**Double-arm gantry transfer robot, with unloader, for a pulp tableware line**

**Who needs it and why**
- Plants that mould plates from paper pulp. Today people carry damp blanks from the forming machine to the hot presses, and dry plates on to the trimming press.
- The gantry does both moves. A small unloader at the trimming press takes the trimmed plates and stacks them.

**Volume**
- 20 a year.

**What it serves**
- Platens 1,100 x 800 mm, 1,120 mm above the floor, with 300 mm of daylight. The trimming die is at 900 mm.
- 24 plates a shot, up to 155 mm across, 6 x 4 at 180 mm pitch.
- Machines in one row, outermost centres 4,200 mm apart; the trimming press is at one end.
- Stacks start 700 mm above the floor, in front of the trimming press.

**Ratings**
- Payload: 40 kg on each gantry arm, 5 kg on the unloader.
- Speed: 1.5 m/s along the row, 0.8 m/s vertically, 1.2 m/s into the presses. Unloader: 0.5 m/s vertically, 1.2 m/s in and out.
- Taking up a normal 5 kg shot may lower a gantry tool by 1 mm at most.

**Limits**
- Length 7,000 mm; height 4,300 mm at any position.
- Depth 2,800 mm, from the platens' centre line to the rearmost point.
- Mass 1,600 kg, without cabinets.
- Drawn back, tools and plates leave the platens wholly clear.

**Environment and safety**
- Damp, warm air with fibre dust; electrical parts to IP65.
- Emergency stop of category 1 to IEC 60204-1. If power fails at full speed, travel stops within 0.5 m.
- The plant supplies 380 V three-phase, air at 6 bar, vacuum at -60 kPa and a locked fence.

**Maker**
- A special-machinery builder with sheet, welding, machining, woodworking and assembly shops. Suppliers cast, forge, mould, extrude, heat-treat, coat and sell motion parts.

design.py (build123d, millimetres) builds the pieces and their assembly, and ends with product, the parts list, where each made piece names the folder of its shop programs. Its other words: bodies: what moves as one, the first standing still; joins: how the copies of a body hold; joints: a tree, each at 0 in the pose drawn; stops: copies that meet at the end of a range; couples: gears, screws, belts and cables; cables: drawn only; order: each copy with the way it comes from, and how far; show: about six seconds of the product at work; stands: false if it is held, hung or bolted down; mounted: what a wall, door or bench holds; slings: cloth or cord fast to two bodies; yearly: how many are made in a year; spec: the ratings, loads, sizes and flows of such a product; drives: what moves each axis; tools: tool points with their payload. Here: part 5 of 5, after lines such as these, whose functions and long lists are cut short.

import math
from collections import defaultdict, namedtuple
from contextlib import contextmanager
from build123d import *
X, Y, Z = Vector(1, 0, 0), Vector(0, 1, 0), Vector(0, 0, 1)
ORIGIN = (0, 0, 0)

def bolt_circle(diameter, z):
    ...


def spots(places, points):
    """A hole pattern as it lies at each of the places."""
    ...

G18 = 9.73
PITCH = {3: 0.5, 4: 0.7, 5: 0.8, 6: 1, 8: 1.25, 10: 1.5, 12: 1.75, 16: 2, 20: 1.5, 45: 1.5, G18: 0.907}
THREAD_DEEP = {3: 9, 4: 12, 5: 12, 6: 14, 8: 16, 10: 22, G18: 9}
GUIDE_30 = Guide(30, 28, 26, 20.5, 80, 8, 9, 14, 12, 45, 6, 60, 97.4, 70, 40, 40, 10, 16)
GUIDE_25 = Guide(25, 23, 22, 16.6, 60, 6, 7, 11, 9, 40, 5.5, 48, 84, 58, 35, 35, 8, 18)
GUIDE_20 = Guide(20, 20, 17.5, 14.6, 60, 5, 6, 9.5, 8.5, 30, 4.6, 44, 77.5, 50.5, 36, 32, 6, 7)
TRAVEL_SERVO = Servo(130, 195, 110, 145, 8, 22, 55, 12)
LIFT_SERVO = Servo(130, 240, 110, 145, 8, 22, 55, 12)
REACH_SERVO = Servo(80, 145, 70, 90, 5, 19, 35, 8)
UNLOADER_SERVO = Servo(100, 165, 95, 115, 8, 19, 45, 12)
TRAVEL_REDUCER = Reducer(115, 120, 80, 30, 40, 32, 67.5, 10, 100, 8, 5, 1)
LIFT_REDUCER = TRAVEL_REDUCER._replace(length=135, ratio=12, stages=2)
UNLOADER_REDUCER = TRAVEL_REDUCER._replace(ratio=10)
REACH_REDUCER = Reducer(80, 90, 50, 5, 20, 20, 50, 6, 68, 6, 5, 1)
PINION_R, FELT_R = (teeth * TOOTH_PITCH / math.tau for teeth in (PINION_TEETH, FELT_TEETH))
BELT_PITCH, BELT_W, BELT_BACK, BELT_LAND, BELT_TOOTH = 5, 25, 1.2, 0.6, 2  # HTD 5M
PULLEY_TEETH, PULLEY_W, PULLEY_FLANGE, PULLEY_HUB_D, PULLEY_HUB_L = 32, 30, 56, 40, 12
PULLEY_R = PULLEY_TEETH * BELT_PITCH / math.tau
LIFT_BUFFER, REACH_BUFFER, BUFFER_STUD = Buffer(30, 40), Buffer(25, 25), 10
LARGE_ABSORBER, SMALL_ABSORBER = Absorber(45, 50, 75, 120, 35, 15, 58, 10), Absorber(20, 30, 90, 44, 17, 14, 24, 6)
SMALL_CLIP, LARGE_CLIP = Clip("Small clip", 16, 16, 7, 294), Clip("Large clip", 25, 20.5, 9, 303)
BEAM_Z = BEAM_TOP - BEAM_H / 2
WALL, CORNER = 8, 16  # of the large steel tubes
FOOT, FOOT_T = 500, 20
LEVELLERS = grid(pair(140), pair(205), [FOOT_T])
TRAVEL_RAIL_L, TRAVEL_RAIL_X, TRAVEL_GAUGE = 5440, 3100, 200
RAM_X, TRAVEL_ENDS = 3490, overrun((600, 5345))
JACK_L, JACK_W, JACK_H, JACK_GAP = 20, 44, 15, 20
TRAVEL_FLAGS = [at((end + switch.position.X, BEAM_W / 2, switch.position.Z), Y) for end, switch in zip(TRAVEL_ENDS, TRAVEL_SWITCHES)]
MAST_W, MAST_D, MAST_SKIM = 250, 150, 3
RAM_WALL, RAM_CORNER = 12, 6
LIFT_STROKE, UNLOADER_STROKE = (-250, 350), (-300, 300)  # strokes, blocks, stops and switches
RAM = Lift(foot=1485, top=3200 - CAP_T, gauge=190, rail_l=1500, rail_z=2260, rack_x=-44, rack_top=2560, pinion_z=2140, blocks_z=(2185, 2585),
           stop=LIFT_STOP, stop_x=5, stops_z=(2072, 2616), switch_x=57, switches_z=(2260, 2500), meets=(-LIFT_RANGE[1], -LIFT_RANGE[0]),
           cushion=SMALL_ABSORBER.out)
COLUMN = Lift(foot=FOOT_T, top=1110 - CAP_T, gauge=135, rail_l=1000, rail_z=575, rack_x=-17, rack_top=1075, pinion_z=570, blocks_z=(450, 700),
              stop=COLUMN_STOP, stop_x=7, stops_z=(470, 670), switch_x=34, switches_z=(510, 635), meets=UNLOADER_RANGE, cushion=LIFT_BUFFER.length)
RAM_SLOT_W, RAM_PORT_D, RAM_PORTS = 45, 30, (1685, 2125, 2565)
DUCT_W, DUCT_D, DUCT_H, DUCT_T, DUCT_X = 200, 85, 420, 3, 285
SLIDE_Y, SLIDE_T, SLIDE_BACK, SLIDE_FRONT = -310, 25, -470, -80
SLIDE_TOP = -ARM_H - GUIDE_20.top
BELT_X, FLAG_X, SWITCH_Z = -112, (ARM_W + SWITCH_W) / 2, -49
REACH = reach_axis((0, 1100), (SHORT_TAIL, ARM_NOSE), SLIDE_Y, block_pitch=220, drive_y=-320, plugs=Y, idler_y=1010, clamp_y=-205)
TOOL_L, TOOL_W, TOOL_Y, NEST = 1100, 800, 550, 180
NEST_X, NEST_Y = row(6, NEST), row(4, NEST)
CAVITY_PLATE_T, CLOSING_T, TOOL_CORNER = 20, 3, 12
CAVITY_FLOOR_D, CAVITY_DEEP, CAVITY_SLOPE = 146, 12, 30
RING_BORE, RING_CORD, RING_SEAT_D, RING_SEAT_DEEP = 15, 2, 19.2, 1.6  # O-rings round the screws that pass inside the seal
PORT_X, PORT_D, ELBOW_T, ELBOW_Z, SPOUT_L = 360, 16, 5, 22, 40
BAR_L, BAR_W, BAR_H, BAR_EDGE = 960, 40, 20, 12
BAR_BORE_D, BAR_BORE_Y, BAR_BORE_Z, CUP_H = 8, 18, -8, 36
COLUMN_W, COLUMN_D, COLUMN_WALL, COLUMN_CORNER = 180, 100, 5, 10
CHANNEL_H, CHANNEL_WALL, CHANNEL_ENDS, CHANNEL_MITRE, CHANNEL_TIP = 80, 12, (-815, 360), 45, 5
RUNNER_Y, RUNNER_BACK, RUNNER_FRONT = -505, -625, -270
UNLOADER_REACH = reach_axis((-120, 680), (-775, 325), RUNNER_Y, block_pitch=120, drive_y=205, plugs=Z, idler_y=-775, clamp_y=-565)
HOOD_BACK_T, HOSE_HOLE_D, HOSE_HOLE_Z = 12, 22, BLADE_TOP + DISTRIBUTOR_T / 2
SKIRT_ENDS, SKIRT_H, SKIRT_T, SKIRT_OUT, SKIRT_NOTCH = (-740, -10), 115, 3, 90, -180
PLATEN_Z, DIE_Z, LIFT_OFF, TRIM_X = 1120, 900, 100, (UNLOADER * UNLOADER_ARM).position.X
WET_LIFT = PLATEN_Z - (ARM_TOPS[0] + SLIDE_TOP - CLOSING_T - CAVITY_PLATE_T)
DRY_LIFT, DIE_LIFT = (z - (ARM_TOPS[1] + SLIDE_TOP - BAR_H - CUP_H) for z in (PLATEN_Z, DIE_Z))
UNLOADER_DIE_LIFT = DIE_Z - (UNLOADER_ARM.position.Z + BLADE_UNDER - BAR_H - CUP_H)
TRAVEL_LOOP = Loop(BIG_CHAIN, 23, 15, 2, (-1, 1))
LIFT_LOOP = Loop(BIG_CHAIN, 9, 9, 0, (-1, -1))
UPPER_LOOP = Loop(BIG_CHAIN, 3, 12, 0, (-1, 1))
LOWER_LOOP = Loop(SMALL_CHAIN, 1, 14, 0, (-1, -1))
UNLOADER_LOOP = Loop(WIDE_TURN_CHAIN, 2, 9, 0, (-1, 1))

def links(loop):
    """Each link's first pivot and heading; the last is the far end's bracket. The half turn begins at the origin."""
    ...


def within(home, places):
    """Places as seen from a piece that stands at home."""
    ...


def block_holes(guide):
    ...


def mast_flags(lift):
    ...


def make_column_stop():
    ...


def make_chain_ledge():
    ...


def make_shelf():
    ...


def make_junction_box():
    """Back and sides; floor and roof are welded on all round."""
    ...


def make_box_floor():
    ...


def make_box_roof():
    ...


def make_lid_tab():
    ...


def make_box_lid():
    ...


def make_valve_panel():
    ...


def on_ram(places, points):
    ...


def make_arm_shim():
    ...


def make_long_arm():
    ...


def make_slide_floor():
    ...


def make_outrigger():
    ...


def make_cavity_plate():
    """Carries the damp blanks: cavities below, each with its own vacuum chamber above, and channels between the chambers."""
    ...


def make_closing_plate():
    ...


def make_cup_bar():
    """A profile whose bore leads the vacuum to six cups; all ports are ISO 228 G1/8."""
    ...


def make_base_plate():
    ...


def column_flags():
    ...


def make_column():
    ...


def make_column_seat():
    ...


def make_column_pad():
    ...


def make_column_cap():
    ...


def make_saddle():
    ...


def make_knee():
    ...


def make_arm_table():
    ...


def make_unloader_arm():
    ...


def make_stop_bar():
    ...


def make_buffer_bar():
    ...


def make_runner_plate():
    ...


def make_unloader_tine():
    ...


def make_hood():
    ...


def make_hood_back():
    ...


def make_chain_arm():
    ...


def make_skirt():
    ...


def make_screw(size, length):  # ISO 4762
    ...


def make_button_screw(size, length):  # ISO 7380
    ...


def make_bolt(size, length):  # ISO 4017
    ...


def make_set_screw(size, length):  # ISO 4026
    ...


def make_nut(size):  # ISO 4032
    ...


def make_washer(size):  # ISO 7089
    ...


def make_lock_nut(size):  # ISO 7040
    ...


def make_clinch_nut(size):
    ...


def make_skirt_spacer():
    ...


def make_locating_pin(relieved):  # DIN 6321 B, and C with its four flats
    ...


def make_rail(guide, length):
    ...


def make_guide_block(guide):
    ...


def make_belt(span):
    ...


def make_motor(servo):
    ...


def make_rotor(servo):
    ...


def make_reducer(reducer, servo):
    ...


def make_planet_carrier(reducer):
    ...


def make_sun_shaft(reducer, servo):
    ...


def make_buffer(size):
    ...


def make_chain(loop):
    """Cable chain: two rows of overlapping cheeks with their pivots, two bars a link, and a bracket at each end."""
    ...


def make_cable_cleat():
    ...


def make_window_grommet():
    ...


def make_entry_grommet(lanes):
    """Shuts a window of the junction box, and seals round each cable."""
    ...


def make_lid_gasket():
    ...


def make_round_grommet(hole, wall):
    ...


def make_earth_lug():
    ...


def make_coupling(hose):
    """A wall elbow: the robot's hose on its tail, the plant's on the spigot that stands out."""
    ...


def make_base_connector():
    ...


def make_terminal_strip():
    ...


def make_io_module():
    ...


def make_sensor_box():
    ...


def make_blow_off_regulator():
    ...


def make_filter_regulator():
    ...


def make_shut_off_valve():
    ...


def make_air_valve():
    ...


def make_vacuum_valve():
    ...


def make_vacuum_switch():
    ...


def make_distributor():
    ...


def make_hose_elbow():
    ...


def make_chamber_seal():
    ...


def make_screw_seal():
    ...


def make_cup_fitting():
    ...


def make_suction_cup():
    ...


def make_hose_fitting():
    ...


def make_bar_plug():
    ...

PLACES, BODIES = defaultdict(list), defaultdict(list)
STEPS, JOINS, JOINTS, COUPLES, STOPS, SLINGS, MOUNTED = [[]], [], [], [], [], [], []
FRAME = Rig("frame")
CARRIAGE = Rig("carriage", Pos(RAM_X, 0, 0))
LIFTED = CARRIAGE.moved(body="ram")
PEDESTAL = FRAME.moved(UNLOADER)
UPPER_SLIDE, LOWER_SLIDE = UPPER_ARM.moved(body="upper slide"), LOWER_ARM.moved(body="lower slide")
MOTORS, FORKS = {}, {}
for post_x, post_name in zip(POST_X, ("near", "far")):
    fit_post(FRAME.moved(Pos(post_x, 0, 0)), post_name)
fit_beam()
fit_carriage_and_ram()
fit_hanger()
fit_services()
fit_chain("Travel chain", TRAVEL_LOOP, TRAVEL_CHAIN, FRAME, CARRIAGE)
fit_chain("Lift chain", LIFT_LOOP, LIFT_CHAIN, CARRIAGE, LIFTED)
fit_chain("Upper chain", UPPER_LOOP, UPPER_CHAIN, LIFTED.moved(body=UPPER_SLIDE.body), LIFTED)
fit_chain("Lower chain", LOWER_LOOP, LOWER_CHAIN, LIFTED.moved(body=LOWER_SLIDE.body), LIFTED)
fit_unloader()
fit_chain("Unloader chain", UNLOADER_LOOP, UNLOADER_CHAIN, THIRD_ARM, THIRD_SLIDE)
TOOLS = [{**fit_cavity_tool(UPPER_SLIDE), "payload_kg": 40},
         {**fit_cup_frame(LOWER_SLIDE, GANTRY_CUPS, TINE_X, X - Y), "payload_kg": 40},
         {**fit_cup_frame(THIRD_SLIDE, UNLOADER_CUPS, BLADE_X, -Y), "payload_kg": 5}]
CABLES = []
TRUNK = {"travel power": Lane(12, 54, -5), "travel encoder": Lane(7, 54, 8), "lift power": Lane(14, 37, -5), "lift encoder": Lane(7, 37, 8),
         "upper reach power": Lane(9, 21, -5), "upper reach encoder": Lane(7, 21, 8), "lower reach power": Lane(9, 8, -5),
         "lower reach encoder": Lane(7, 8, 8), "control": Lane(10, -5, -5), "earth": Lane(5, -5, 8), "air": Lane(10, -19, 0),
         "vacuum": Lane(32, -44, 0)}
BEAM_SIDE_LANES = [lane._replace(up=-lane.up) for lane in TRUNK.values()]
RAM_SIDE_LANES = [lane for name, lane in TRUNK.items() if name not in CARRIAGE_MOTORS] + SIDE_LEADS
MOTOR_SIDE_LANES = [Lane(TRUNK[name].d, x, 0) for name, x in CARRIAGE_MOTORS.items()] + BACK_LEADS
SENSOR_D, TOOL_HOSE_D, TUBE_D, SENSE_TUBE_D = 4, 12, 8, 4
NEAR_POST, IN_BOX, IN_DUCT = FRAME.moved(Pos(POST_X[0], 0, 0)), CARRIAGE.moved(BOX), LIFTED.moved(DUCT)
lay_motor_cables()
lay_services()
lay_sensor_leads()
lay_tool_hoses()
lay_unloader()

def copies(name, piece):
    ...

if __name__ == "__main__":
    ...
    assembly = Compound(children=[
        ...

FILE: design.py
        *copies("Slide floor", make_slide_floor()),  # Slide floor
        *copies("Arm shim", make_arm_shim()),  # Arm shim
        *copies("Long arm", make_long_arm()),  # Long arm
        *copies("Outrigger", make_outrigger()),  # Outrigger
        *copies("Vacuum valve", make_vacuum_valve()),  # Vacuum valve
        *copies("Vacuum switch", make_vacuum_switch()),  # Vacuum switch
        *copies("Sensor box", make_sensor_box()),  # Sensor box
        *copies("Terminal strip", make_terminal_strip()),  # Terminal strip
        *copies("Earth lug", make_earth_lug()),  # Earth lug
        *copies("Window grommet", make_window_grommet()),  # Window grommet
        *copies("Round grommet", make_round_grommet(RAM_PORT_D, DUCT_T)),  # Round grommet
        *copies("Chain ledge", make_chain_ledge()),  # Chain ledge
        *copies("Shelf", make_shelf()),  # Shelf
        *copies("Valve panel", make_valve_panel()),  # Valve panel
        *copies("Air valve", make_air_valve()),  # Air valve
        *copies("Blow off regulator", make_blow_off_regulator()),  # Blow off regulator
        *copies("Junction box", make_junction_box()),  # Junction box
        *copies("Box roof", make_box_roof()),  # Box roof
        *copies("Box floor", make_box_floor()),  # Box floor
        *copies("Beam side grommet", make_entry_grommet(BEAM_SIDE_LANES)),  # Beam side grommet
        *copies("Ram side grommet", make_entry_grommet(RAM_SIDE_LANES)),  # Ram side grommet
        *copies("Motor side grommet", make_entry_grommet(MOTOR_SIDE_LANES)),  # Motor side grommet
        *copies("IO module", make_io_module()),  # IO module
        *copies("Lid tab", make_lid_tab()),  # Lid tab
        *copies("Box lid", make_box_lid()),  # Box lid
        *copies("Lid gasket", make_lid_gasket()),  # Lid gasket
        *copies("Cable cleat", make_cable_cleat()),  # Cable cleat
        *copies("Base connector", make_base_connector()),  # Base connector
        *copies("Hose coupling", make_coupling(TOOL_HOSE_D)),  # Hose coupling
        *copies("Air coupling", make_coupling(TRUNK["air"].d)),  # Air coupling
        *copies("Vacuum coupling", make_coupling(TRUNK["vacuum"].d)),  # Vacuum coupling
        *copies("Filter regulator", make_filter_regulator()),  # Filter regulator
        *copies("Shut off valve", make_shut_off_valve()),  # Shut off valve
        *copies("Travel chain", make_chain(TRAVEL_LOOP)),  # Travel chain
        *copies("Lift chain", make_chain(LIFT_LOOP)),  # Lift chain
        *copies("Upper chain", make_chain(UPPER_LOOP)),  # Upper chain
        *copies("Lower chain", make_chain(LOWER_LOOP)),  # Lower chain
        *copies("Base plate", make_base_plate()),  # Base plate
        *copies("Column", make_column()),  # Column
        *copies("Column cap", make_column_cap()),  # Column cap
        *copies("Column seat", make_column_seat()),  # Column seat
        *copies("Column pad", make_column_pad()),  # Column pad
        *copies("Column stop", make_column_stop()),  # Column stop
        *copies("Lift buffer", make_buffer(LIFT_BUFFER)),  # Lift buffer
        *copies("Unloader rail", make_rail(GUIDE_25, COLUMN.rail_l)),  # Unloader rail
        *copies("Unloader block", make_guide_block(GUIDE_25)),  # Unloader block
        *copies("Saddle", make_saddle()),  # Saddle
        *copies("Unloader reducer", make_reducer(UNLOADER_REDUCER, UNLOADER_SERVO)),  # Unloader reducer
        *copies("Unloader planet carrier", make_planet_carrier(UNLOADER_REDUCER)),  # Unloader planet carrier
        *copies("Unloader sun shaft", make_sun_shaft(UNLOADER_REDUCER, UNLOADER_SERVO)),  # Unloader sun shaft
        *copies("Unloader motor", make_motor(UNLOADER_SERVO)),  # Unloader motor
        *copies("Unloader rotor", make_rotor(UNLOADER_SERVO)),  # Unloader rotor
        *copies("Knee", make_knee()),  # Knee
        *copies("Arm table", make_arm_table()),  # Arm table
        *copies("Unloader arm", make_unloader_arm()),  # Unloader arm
        *copies("Short rail", make_rail(GUIDE_20, UNLOADER_REACH.rail_l)),  # Short rail
        *copies("Short block", make_guide_block(GUIDE_20)),  # Short block
        *copies("Short belt", make_belt(UNLOADER_REACH.span)),  # Short belt
        *copies("Hose grommet", make_round_grommet(HOSE_HOLE_D, CHANNEL_WALL)),  # Hose grommet
        *copies("Stop bar", make_stop_bar()),  # Stop bar
        *copies("Runner plate", make_runner_plate()),  # Runner plate
        *copies("Buffer bar", make_buffer_bar()),  # Buffer bar
        *copies("Reach buffer", make_buffer(REACH_BUFFER)),  # Reach buffer
        *copies("Unloader tine", make_unloader_tine()),  # Unloader tine
        *copies("Hood back", make_hood_back()),  # Hood back
        *copies("Hood", make_hood()),  # Hood
        *copies("Chain arm", make_chain_arm()),  # Chain arm
        *copies("Skirt spacer", make_skirt_spacer()),  # Skirt spacer
        *copies("Skirt", make_skirt()),  # Skirt
        *copies("Unloader chain", make_chain(UNLOADER_LOOP)),  # Unloader chain
        *copies("Round pin", make_locating_pin(False)),  # Round pin
        *copies("Diamond pin", make_locating_pin(True)),  # Diamond pin
        *copies("Cavity plate", make_cavity_plate()),  # Cavity plate
        *copies("Chamber seal", make_chamber_seal()),  # Chamber seal
        *copies("Screw seal", make_screw_seal()),  # Screw seal
        *copies("Closing plate", make_closing_plate()),  # Closing plate
        *copies("Hose elbow", make_hose_elbow()),  # Hose elbow
        *copies("Cup bar", make_cup_bar()),  # Cup bar
        *copies("Bar plug", make_bar_plug()),  # Bar plug
        *copies("Hose fitting", make_hose_fitting()),  # Hose fitting
        *copies("Cup fitting", make_cup_fitting()),  # Cup fitting
        *copies("Suction cup", make_suction_cup()),  # Suction cup
        *copies("Distributor", make_distributor()),  # Distributor
        *copies("Bolt M6x50", make_bolt(6, 50)),  # Bolt M6x50
        *copies("Bolt M8x25", make_bolt(8, 25)),  # Bolt M8x25
        *copies("Bolt M8x45", make_bolt(8, 45)),  # Bolt M8x45
        *copies("Bolt M16x50", make_bolt(16, 50)),  # Bolt M16x50
        *copies("Bolt M16x65", make_bolt(16, 65)),  # Bolt M16x65
        *copies("Button screw M4x8", make_button_screw(4, 8)),  # Button screw M4x8
        *copies("Button screw M4x10", make_button_screw(4, 10)),  # Button screw M4x10
        *copies("Button screw M5x10", make_button_screw(5, 10)),  # Button screw M5x10
        *copies("Button screw M5x12", make_button_screw(5, 12)),  # Button screw M5x12
        *copies("Button screw M10x20", make_button_screw(10, 20)),  # Button screw M10x20
        *copies("Clinch nut M4", make_clinch_nut(4)),  # Clinch nut M4
        *copies("Clinch nut M5", make_clinch_nut(5)),  # Clinch nut M5
        *copies("Lock nut M16", make_lock_nut(16)),  # Lock nut M16
        *copies("Nut M6", make_nut(6)),  # Nut M6
        *copies("Nut M8", make_nut(8)),  # Nut M8
        *copies("Nut M16", make_nut(16)),  # Nut M16
        *copies("Screw M3x25", make_screw(3, 25)),  # Screw M3x25
        *copies("Screw M4x30", make_screw(4, 30)),  # Screw M4x30
        *copies("Screw M4x55", make_screw(4, 55)),  # Screw M4x55
        *copies("Screw M5x8", make_screw(5, 8)),  # Screw M5x8
        *copies("Screw M5x12", make_screw(5, 12)),  # Screw M5x12
        *copies("Screw M5x16", make_screw(5, 16)),  # Screw M5x16
        *copies("Screw M5x20", make_screw(5, 20)),  # Screw M5x20
        *copies("Screw M6x16", make_screw(6, 16)),  # Screw M6x16
        *copies("Screw M6x20", make_screw(6, 20)),  # Screw M6x20
        *copies("Screw M6x25", make_screw(6, 25)),  # Screw M6x25
        *copies("Screw M6x30", make_screw(6, 30)),  # Screw M6x30
        *copies("Screw M6x40", make_screw(6, 40)),  # Screw M6x40
        *copies("Screw M6x60", make_screw(6, 60)),  # Screw M6x60
        *copies("Screw M8x20", make_screw(8, 20)),  # Screw M8x20
        *copies("Screw M8x25", make_screw(8, 25)),  # Screw M8x25
        *copies("Screw M8x35", make_screw(8, 35)),  # Screw M8x35
        *copies("Screw M8x55", make_screw(8, 55)),  # Screw M8x55
        *copies("Screw M10x30", make_screw(10, 30)),  # Screw M10x30
        *copies("Screw M10x70", make_screw(10, 70)),  # Screw M10x70
        *copies("Screw M10x90", make_screw(10, 90)),  # Screw M10x90
        *copies("Set screw M6x8", make_set_screw(6, 8)),  # Set screw M6x8
        *copies("Washer M6", make_washer(6)),  # Washer M6
        *copies("Washer M8", make_washer(8)),  # Washer M8
        *copies("Washer M16", make_washer(16)),  # Washer M16
    ])


# ======== Product ========

STEEL, SHEET, ALUMINIUM = "mild steel S235", "steel DC01", "aluminium 6061-T6"
PAINT, LIGHT_PAINT, ANODISED, BLACK, ZINC = "#d0cec0 paint", "#d4d4d0 paint", "anodised aluminium", "blackened steel", "zinc steel"
STANDARDS = {"Screw": "ISO4762", "Button screw": "ISO7380", "Bolt": "ISO4017", "Set screw": "ISO4026", "Nut": "ISO4032", "Washer": "ISO7089",
             "Lock nut": "ISO7040", "Clinch nut": "CLINCH"}
STAINLESS = ("Screw M10x70", "Screw M5x16", "Button screw M5x12")  # the sizes that the wet tools take
EFFICIENCY = 0.95


def made(material, finish, *names):
    return {name: {"folder": name.lower().replace(" ", "_"), "material": material, "finish": finish} for name in names}


def locked(name, material, finish, threads):
    """A made piece with threads for screws that carry a lock nut."""
    return {name: {**made(material, finish, name)[name], "threads": threads}}


def bought(name, material, finish, grams, threads=(), **more):
    return {"bought": name, "material": material, "finish": finish, "grams": grams, **({"threads": threads} if threads else {}), **more}


def tapped(points, size, way, male=False):
    return [{"male": male, "d": size, "pitch": PITCH[size], "from": list(point), "to": list(Vector(point) + way)} for point in points]


def stud(size, length):
    return tapped([ORIGIN], size, -Z * length, True)


def guide_set(kind, guide, length, grams_a_metre, block_grams):
    name = f"profile rail and carriage {guide.size}, standard, {length} long, double wipers"
    return {kind + " rail": bought(name, "bearing steel", "ground steel", round(grams_a_metre * length / 1000)),
            kind + " block": bought(name, "bearing steel", "ground steel", block_grams, tapped(block_holes(guide), guide.screw, -Z * guide.deep))}


def gear_motor(kind, reducer, servo, rating, gear_rating, motor_grams, reducer_grams, finish="#25303f paint"):
    motor = f"AC servo motor {servo.frame} flange, {rating}, 17-bit absolute encoder, thermal protector, IP65"
    gears = f"planetary reducer {reducer.body}, {reducer.ratio}:1, {gear_rating}, keyed shaft, clamping hub for a {servo.frame} flange motor"
    threads = (tapped(bolt_circle(reducer.circle, 0), reducer.screw, -Z * 2 * reducer.screw)
               + tapped(bolt_circle(servo.circle, -reducer.length), servo.screw, Z * 2 * servo.screw))
    shaft_thread = tapped([(0, 0, reducer.shaft_end)], 10, -Z * THREAD_DEEP[10]) if reducer.journal > reducer.shaft else ()
    return {kind + " motor": bought(motor, "aluminium", "black paint", 0.75 * motor_grams),
            kind + " rotor": bought(motor, "steel", "steel", 0.25 * motor_grams),
            kind + " reducer": bought(gears, "steel", finish, 0.7 * reducer_grams, threads),
            kind + " planet carrier": bought(gears, "steel", "steel", 0.22 * reducer_grams, shaft_thread),
            kind + " sun shaft": bought(gears, "steel", "steel", 0.08 * reducer_grams)}


def timing_belt(reach):
    length = 2 * reach.span + PULLEY_TEETH * BELT_PITCH
    return bought(f"timing belt HTD 5M, 25 wide, polyurethane with steel cords, {length} long", "rubber", "black rubber", round(0.118 * length),
                  flexible=True)


def cable_chain(loop, grams_a_link):
    chain, count = loop.chain, len(links(loop)) - 1
    return bought(f"cable chain {chain.high} x {chain.wide}, R{chain.radius}, {count} links, with dividers, end brackets and tie combs", "PA6-GF30",
                  "#232323 plastic", count * grams_a_link)


def loop_clamp(clip, band_grams, liner_grams):
    name = f"cushioned loop clamp for a {clip.bundle} mm bundle, long legs, M5"
    return {clip.name + " band": bought(name, ZINC, ZINC, band_grams),
            clip.name + " liner": bought(name, "rubber", "black rubber", liner_grams, flexible=True)}


def drive(joint, newton_metres, ratio, radius, peak, speed):
    return {"joint": joint, "by": MOTORS[joint][0], "rated": round(newton_metres * ratio * EFFICIENCY * 1000 / radius), "peak": peak, "speed": speed,
            "brake": True}


OILER = "felt lubricating pinion module 2, 18 teeth, helical, on an M8 axle"
DAMPER = "hydraulic shock absorber M20 x 1.5, stroke 30, 200 J for rare overruns, with lock nut and polyurethane cap"
CUP = "food-grade silicone vacuum cup 40 mm with bellows, on a G1/8 nipple with sealing ring"
product = {
    "name": "Double-arm gantry transfer robot for a pulp tableware line",
    "yearly": 20,
    "pieces": {
        **made(STEEL, PAINT, "Post", "Head plate", "Foot gusset", "Head gusset", "Brace pad", "Brace strut", "Brace leg", "Brace shoe",
               "Beam cap", "Rail seat", "Rack seat", "Stop seat", "Hanger chord", "Hanger post", "Hanger rung", "Clip pad", "Ram pad", "Arm pad",
               "Valve duct", "Chain tab", "Base plate", "Column cap", "Column seat", "Column pad"),
        **made(STEEL, LIGHT_PAINT, "Valve panel", "Chain wing", "Chain ledge", "Outrigger", "Slide floor", "Skirt", "Chain arm"),
        **made(SHEET, LIGHT_PAINT, "Chain tray", "Junction box", "Box floor", "Box roof", "Lid tab", "Box lid", "Hood"),
        **made(SHEET, PAINT, "Hanger skin"),
        **made(STEEL, ZINC, "End stop", "Lift stop", "Lift holder", "Stop block", "Reach holder", "Mesh plate", "Tensioner", "Column stop",
               "Stop bar", "Buffer bar"),
        **made("steel C45", ZINC, "Idler axle", "Idler spacer", "Idler cap", "Pinion washer"),
        **made(ALUMINIUM, PAINT, "Ram cap", "Ram flange", "Long arm", "Short arm", "Arm cap", "Unloader arm"),
        **made(ALUMINIUM, ANODISED, "Shelf", "Motor block", "Motor plate", "Belt block", "Slide cheek", "Cross plate", "Tine", "Unloader tine",
               "Cavity plate", "Cup bar", "Knee", "Arm table", "Hood back"),
        **made(ALUMINIUM, "black anodised aluminium", "Carriage plate", "Saddle"),
        **made("aluminium 5052-H32", ANODISED, "Closing plate"),
        **made("aluminium 5052-H32", "aluminium", "Arm shim"),
        **locked("Foot plate", STEEL, PAINT, tapped(LEVELLERS, 16, -Z * FOOT_T)),
        **locked("Beam", STEEL, PAINT, tapped(spots(within(Pos(0, 0, BEAM_Z), TRAVEL_FLAGS), [ORIGIN]), 8, -Y * WALL)),
        **locked("Column", STEEL, PAINT, tapped(column_flags(), 8, Y * COLUMN_WALL)),
        **locked("Ram", ALUMINIUM, PAINT, tapped(on_ram(mast_flags(RAM), [ORIGIN]), 8, Y * (RAM_WALL - MAST_SKIM))),
        **locked("Slide plate", ALUMINIUM, ANODISED, tapped([(FLAG_X, 0, 0)], 8, -Z * SLIDE_T)),
        **locked("Runner plate", ALUMINIUM, ANODISED, tapped([(-FLAG_X, RUNNER_Y, GUIDE_20.top)], 8, Z * SLIDE_T)),
        **locked("Jack block", STEEL, ZINC, tapped([(JACK_L / 2, 0, JACK_H / 2)], 6, -X * JACK_L)),
        **guide_set("Travel", GUIDE_30, TRAVEL_RAIL_L, 4470, 880),
        **guide_set("Lift", GUIDE_25, RAM.rail_l, 3210, 510),
        **guide_set("Unloader", GUIDE_25, COLUMN.rail_l, 3210, 510),
        **guide_set("Reach", GUIDE_20, REACH.rail_l, 2210, 300),
        **guide_set("Short", GUIDE_20, UNLOADER_REACH.rail_l, 2210, 300),
        **gear_motor("Travel", TRAVEL_REDUCER, TRAVEL_SERVO, "380 V 2 kW, 2500 rpm, 7.7 N m, rotor 22 kg cm2, 24 V spring brake 12 N m",
                     "195 N m, taper roller bearings for 6 kN", 9500, 6500),
        **gear_motor("Lift", LIFT_REDUCER, LIFT_SERVO, "380 V 4.7 kW, 3000 rpm, 15 N m, 24 V spring brake 20 N m",
                     "two stages, 260 N m, 416 N m peak, taper roller bearings for 6 kN, 10 kN peak", 14500, 8000),
        **gear_motor("Reach", REACH_REDUCER, REACH_SERVO, "380 V 750 W, 3000 rpm, 2.4 N m, rotor 3 kg cm2, 24 V spring brake 3.2 N m",
                     "50 N m", 3100, 2100, "steel"),
        **gear_motor("Unloader", UNLOADER_REDUCER, UNLOADER_SERVO, "380 V 1.5 kW, 3000 rpm, 4.8 N m, 24 V spring brake 9 N m",
                     "95 N m, 152 N m peak, taper roller bearings for 6 kN", 6000, 6200, "steel"),
        "Travel rack": bought("helical rack module 2, 24 x 24, matched set of 5 x 1000, hardened and ground", "steel C45", BLACK, 20500),
        "Lift rack": bought("helical rack module 2, 24 x 24 x 1000, hardened and ground", "steel C45", BLACK, 4100),
        "Pinion": bought("helical pinion module 2, 30 teeth, bore 32 with keyway and counterbore, hardened and ground",
                         "case-hardening steel 16MnCr5", "ground steel", 630),
        "Oiler axle": bought(OILER, "steel", "zinc steel", 50, stud(8, 14)),
        "Felt pinion": bought(OILER, "felt", "grey felt", 8),
        "Drive pulley": bought("timing pulley HTD 5M, 32 teeth, 25 mm belt, bore 20, keyway", "aluminium 6061", "aluminium", 160,
                               tapped([(PULLEY_HUB_D / 2, 0, -(PULLEY_W + PULLEY_HUB_L) / 2)], 6, -X * 7.5)),
        "Idler pulley": bought("toothed idler pulley HTD 5M, 32 teeth, 25 mm belt, for two 6001", "aluminium 6061", "aluminium", 110),
        "Belt": timing_belt(REACH),
        "Short belt": timing_belt(UNLOADER_REACH),
        "Belt clamp": bought("toothed clamp plate for HTD 5M belt, 25 wide", "aluminium 6061", "aluminium", 75),
        "Inner ring": {"bought": "BEARING 6001"},
        "Outer ring": {"bought": "BEARING 6001"},
        **{name: bought(f"polyurethane buffer {size.d} x {size.length} with M8 x 10 steel stud", "polyurethane on steel", "#c0392b plastic", grams,
                        stud(8, BUFFER_STUD)) for name, size, grams in (("Lift buffer", LIFT_BUFFER, 45), ("Reach buffer", REACH_BUFFER, 24))},
        "Absorber": bought(DAMPER, "steel", BLACK, 205, stud(SMALL_ABSORBER.thread, SMALL_ABSORBER.back)),
        "Absorber cap": bought(DAMPER, "polyurethane on steel", "#c0392b plastic", 8),
        "End buffer": bought("hydraulic shock absorber M45 x 1.5, stroke 50, 740 J, with stop collar", "steel", BLACK, 1600,
                             stud(LARGE_ABSORBER.thread, LARGE_ABSORBER.back)),
        "Buffer nut": bought("slotted lock nut M45 x 1.5", "steel", BLACK, 78, tapped([ORIGIN], LARGE_ABSORBER.thread, Z * LARGE_ABSORBER.nut_l)),
        "Travel chain": cable_chain(TRAVEL_LOOP, 130),
        "Lift chain": cable_chain(LIFT_LOOP, 130),
        "Upper chain": cable_chain(UPPER_LOOP, 130),
        "Lower chain": cable_chain(LOWER_LOOP, 34),
        "Unloader chain": cable_chain(UNLOADER_LOOP, 30),
        "Limit switch": bought("inductive proximity switch 18 x 18 x 36, top sensing, 24 V PNP, 4 mm, IP67", "PBT", "#1f3550 plastic", 45),
        "Reach switch": bought("inductive proximity switch 18 x 18 x 36, front sensing, 24 V PNP, 4 mm, IP67", "PBT", "#1f3550 plastic", 45),
        "Cable cleat": bought("cable clamp bar for 132 x 39, with foam insert", "PA6", "black plastic", 25),
        "Window grommet": bought("rubber grommet for a 132 x 40 window in 2.5 to 3 mm sheet", "rubber EPDM", "black rubber", 3.5),
        **{f"{name} side grommet": bought(f"split cable entry grommet for a 132 x 40 window, {len(lanes)} cables, IP65", "rubber EPDM",
                                          "black rubber", 24)
           for name, lanes in (("Beam", BEAM_SIDE_LANES), ("Ram", RAM_SIDE_LANES), ("Motor", MOTOR_SIDE_LANES))},
        "Lid gasket": bought("self-adhesive closed-cell EPDM foam strip 10 x 3, 910 long", "foam", "black rubber", 4),
        "Round grommet": bought("rubber grommet for a 30 mm hole in 3 mm sheet", "rubber EPDM", "black rubber", 1.5),
        "Hose grommet": bought("rubber grommet for a 22 mm hole in a 12 mm wall", "rubber EPDM", "black rubber", 2.4),
        "Long trim": bought("rubber grommet strip for a 12 mm wall, 470 long", "rubber EPDM", "black rubber", 9),
        "Short trim": bought("rubber grommet strip for a 12 mm wall, 270 long", "rubber EPDM", "black rubber", 5),
        "Front trim": bought("rubber grommet strip for a 9 mm wall, 270 long", "rubber EPDM", "black rubber", 5),
        **loop_clamp(SMALL_CLIP, 6.8, 1.7),
        **loop_clamp(LARGE_CLIP, 9, 2.5),
        "Earth lug": bought("crimp ring terminal M5, 4-6 mm2, for protective earth", "copper, tinned", "tin", 1.4),
        "Hose coupling": bought("wall elbow with quick-coupling plug, tail and clip for 8 x 12 hose", "aluminium", "aluminium", 55),
        "Air coupling": bought("wall elbow with quick-coupling plug, tail and clip for 6.5 x 10 hose", "aluminium", "aluminium", 45),
        "Vacuum coupling": bought("wall elbow with camlock spigot, tail and clip for 25 x 32 vacuum hose", "aluminium", "aluminium", 165),
        "Screw seal": {"bought": f"ORING {RING_BORE}x{RING_CORD}", "material": "silicone", "finish": "red rubber"},
        "Base connector": bought("supply inlet, heavy-duty modular connector 24B, keyed, 690 V 40 A power and 4 A signal modules", "aluminium",
                                 "dark grey paint", 750),
        "Terminal strip": bought("plug-in terminal strip, 2 x 20 ways, 250 V 10 A", "PA6", "grey plastic", 140),
        "IO module": bought("fieldbus I/O module, 16 inputs and 8 fused outputs, 24 V DC 1 A an output, plug-in terminals", "PC-ABS", "grey plastic",
                            230),
        "Sensor box": bought("sensor and actuator distribution box, 8 x M12 with plugs, 24 V 2 A a port, IP67", "PBT", "dark grey plastic", 260),
        "Blow off regulator": bought("low-pressure air regulator G1/4, set to 0.05 bar, with gauge and relief valve 0.1 bar", "aluminium",
                                     "aluminium", 300),
        "Filter regulator": bought("air filter regulator G1/8 with water trap, gauge and pressure switch, 10 bar", "aluminium", "#55575a paint", 480,
                                   tapped([(-26, 0, 35)], G18, X * 9)),
        "Shut off valve": bought("hand slide valve 3/2, G1/8, 10 mm tube", "aluminium", "#2a9db8 paint", 110, stud(G18, 7.5)),
        "Air valve": bought("pneumatic solenoid valve 3/2, G1/4, 24 V DC 3 W, closed at rest, IP65", "aluminium", "aluminium", 210),
        "Vacuum valve": bought("twin vacuum solenoid valve 3/2 with blow-off and gauge ports, 32 mm inlet, 24 V DC 2 x 8 W, IP65", "aluminium",
                               "aluminium", 1400),
        "Vacuum switch": bought("vacuum switch 0 to -100 kPa, 4 mm push-in port, 24 V PNP, IP65", "PBT", "dark grey plastic", 50),
        "Distributor": bought("push-in distributor, one 12 mm to four 8 mm tubes", "PBT", "black plastic", 45),
        "Hose elbow": bought("flanged hose elbow with gasket, tail and clip for 14 x 20 hose", "aluminium", "aluminium", 80),
        "Chamber seal": bought("silicone sealing cord 3 mm, joined to a ring", "silicone", "red rubber", 29),
        "Cup fitting": bought(CUP, "brass", "nickel", 12.3, stud(G18, 7.5)),
        "Suction cup": bought(CUP, "silicone rubber", "translucent white", 6.6, flexible=True),
        "Hose fitting": bought("push-in pneumatic elbow G1/8 with sealing ring, 8 mm tube", "brass", "nickel", 20, stud(G18, 7.5)),
        "Bar plug": bought("screw plug G1/8 with sealing ring", "brass", "nickel", 7, stud(G18, 7.5)),
        "Post anchor": bought("floor anchor M20 with nut and washer", "steel", "yellow zinc steel", 270),
        "Floor anchor": bought("floor anchor M12 with nut and washer", "steel", "yellow zinc steel", 58),
        "Head pin": bought("slotted spring pin ISO 8752 12 x 40, heavy duty, 104.1 kN", "spring steel", BLACK, 21),
        "Rack pin": bought("slotted spring pin ISO 8752 6 x 30, heavy duty, 26.04 kN", "spring steel", BLACK, 3.9),
        "Spring pin": bought("slotted spring pin ISO 8752 6 x 20, heavy duty, 26.04 kN", "spring steel", BLACK, 2.6),
        "Round pin": bought("locating pin DIN 6321 B, 8 x 16, hardened", "stainless steel 420", "ground steel", 8),
        "Diamond pin": bought("locating pin DIN 6321 C, 8 x 16, relieved, hardened", "stainless steel 420", "ground steel", 6.5),
        "Skirt spacer": bought("hexagon spacer M5 x 90, 10 across flats, male and female", "steel", ZINC, 61,
                               stud(5, BUFFER_STUD) + tapped([(0, 0, SKIRT_OUT)], 5, -Z * THREAD_DEEP[5])),
        **{name: {"bought": name.replace(kind, standard), "finish": "stainless steel" if name in STAINLESS else BLACK} for name in PLACES for kind,
           standard in STANDARDS.items() if name.startswith(kind + " M")},
    },
    "bodies": dict(BODIES),
    "joins": JOINS,
    "joints": JOINTS,
    "stops": STOPS,
    "couples": COUPLES,
    "slings": SLINGS,
    "drives": [
        drive("travel", 7.7, TRAVEL_REDUCER.ratio, PINION_R, 3000, 1500),
        drive("lift", 15, LIFT_REDUCER.ratio, PINION_R, 8000, 800),
        drive("upper reach", 2.4, REACH_REDUCER.ratio, PULLEY_R, 1000, 1200),
        drive("lower reach", 2.4, REACH_REDUCER.ratio, PULLEY_R, 1000, 1200),
        drive("unloader lift", 4.8, UNLOADER_REDUCER.ratio, PINION_R, 4200, 500),
        drive("unloader reach", 2.4, REACH_REDUCER.ratio, PULLEY_R, 1000, 1200),
    ],
    "tools": TOOLS,
    # Supply: the gantry and the unloader each have a cabinet, with its lockable isolator and breakers, and a base connector.
    #   380 V three-phase, 11 and 3 kVA, through one servo drive with a braking resistor for each motor; 24 V DC, 10 and 5 A.
    #   Air at 6 bar and vacuum at -60 kPa come from the plant through the couplings.
    # Motor             drive          peak    power cable                     encoder cable (5 V from its drive)
    #   travel          2 kW           18 A    4 x 1.5 mm2 + brake pair, 12    3 x 2 x 0.25 mm2, 7 across
    #   lift            5 kW           28 A    4 x 2.5 + brake pair, 14        the same
    #   three reaches   750 W each     8 A     4 x 0.75 + brake pair, 9        the same
    #   unloader lift   1.5 kW         16 A    4 x 1.5 + brake pair, 12        the same
    # Each brake (24 V, 1 A) hangs on its drive's brake output.
    # The control cable (18 x 0.34 mm2) feeds the I/O module, which drives the main and blow-off air valves and the twin vacuum valve,
    # and supplies the gantry's eight position switches and two vacuum switches; their signals go to the controller over its bus.
    # The hanger's switches and coils plug into its sensor box. The air supply's pressure switch goes straight to the base connector.
    # The unloader's four switches go straight to its own connector, and its vacuum valve is in its cabinet.
    # Earth wires run from the connectors to post, beam, junction box and hanger (6 mm2), and to column and saddle (4 mm2).
    # The stop buttons on the pendant and the cabinets work a two-channel safety relay for a category 1 stop (IEC 60204-1): the drives brake
    # at peak torque, and after 0.4 s their torque is cut and all six spring brakes fall in. A limit switch stops its axis likewise.
    # If the mains or a drive fails, the brakes fall in at once and the drives short their motors: the travel stops within 0.4 m.
    # Before a lift's motor or mesh plate is loosened, its load is lowered onto its stop.
    # Racks, belts and arms are open: the plant's fence, whose doors stay locked until all axes stand still
    "cables": CABLES,
    "order": STEPS[0],

    # Travel and lifts speed up at 2 m/s2, the reaches at 3 m/s2
    "show": [
        {"move": {"upper reach": REACH.stroke[1], "unloader lift": UNLOADER_STROKE[1]}, "seconds": 1.35},  # into the forming machine
        {"move": {"lift": WET_LIFT, "unloader reach": UNLOADER_REACH.stroke[1]}, "seconds": 1},  # takes the damp blanks
        {"move": {"lift": 0, "unloader lift": UNLOADER_DIE_LIFT}, "seconds": 0.9},  # the unloader takes the trimmed plates
        {"move": {"upper reach": 0, "unloader lift": UNLOADER_DIE_LIFT + LIFT_OFF}, "seconds": 1.35},
        {"move": {"travel": -1400, "lift": LIFT_STROKE[1], "unloader reach": UNLOADER_REACH.stroke[0]}, "seconds": 1.7},  # to a hot press
        {"move": {"lower reach": REACH.stroke[1], "unloader lift": UNLOADER_STROKE[0]}, "seconds": 1.35},  # the unloader stacks its plates
        {"move": {"lift": DRY_LIFT}, "seconds": 0.4},  # takes the dry plates
        {"move": {"lift": LIFT_STROKE[1]}, "seconds": 0.4},
        {"move": {"lower reach": 0}, "seconds": 1.35},
        {"move": {"upper reach": REACH.stroke[1], "lift": WET_LIFT}, "seconds": 1.35},  # sets the blanks in their place
        {"move": {"upper reach": 0, "lift": LIFT_STROKE[1]}, "seconds": 1.35},
        {"move": {"travel": TRIM_X - RAM_X}, "seconds": 1.7},  # to the trimming press
        {"move": {"lower reach": REACH.stroke[1], "lift": DIE_LIFT + LIFT_OFF}, "seconds": 1.35},
        {"move": {"lift": DIE_LIFT}, "seconds": 0.45},  # sets the plates on the die
        {"move": {"lift": DIE_LIFT + LIFT_OFF}, "seconds": 0.45},
        {"move": {"lower reach": 0, "lift": LIFT_STROKE[1]}, "seconds": 1.35},
        {"move": {"travel": 0, "unloader lift": 0, "unloader reach": 0}, "seconds": 2.6},
        {"move": {"lift": 0}, "seconds": 0.85},
    ],
    "stands": False,
    "mounted": MOUNTED,
    "spec": {
        "grams": 1300000,
        "volts": 380,
        "flows": [{"of": "air", "bar": 0.6, "bore": 2, "in": UPPER_SLIDE.point((PORT_X - 35, TOOL_Y, SLIDE_TOP + ELBOW_Z)),
                   "out": UPPER_SLIDE.point((NEST_X[-1], TOOL_Y + NEST_Y[2], SLIDE_TOP - CLOSING_T - CAVITY_PLATE_T + CAVITY_DEEP + 1))},
                  {"of": "air", "bar": 0.6, "bore": 3, "in": LOWER_SLIDE.point((0, TOOL_Y + NEST_Y[0] + BAR_BORE_Y, SLIDE_TOP - BAR_H - 11)),
                   "out": LOWER_SLIDE.point((NEST_X[-1], TOOL_Y + NEST_Y[0] + BAR_BORE_Y, SLIDE_TOP - BAR_H - 11))}],
    },
}
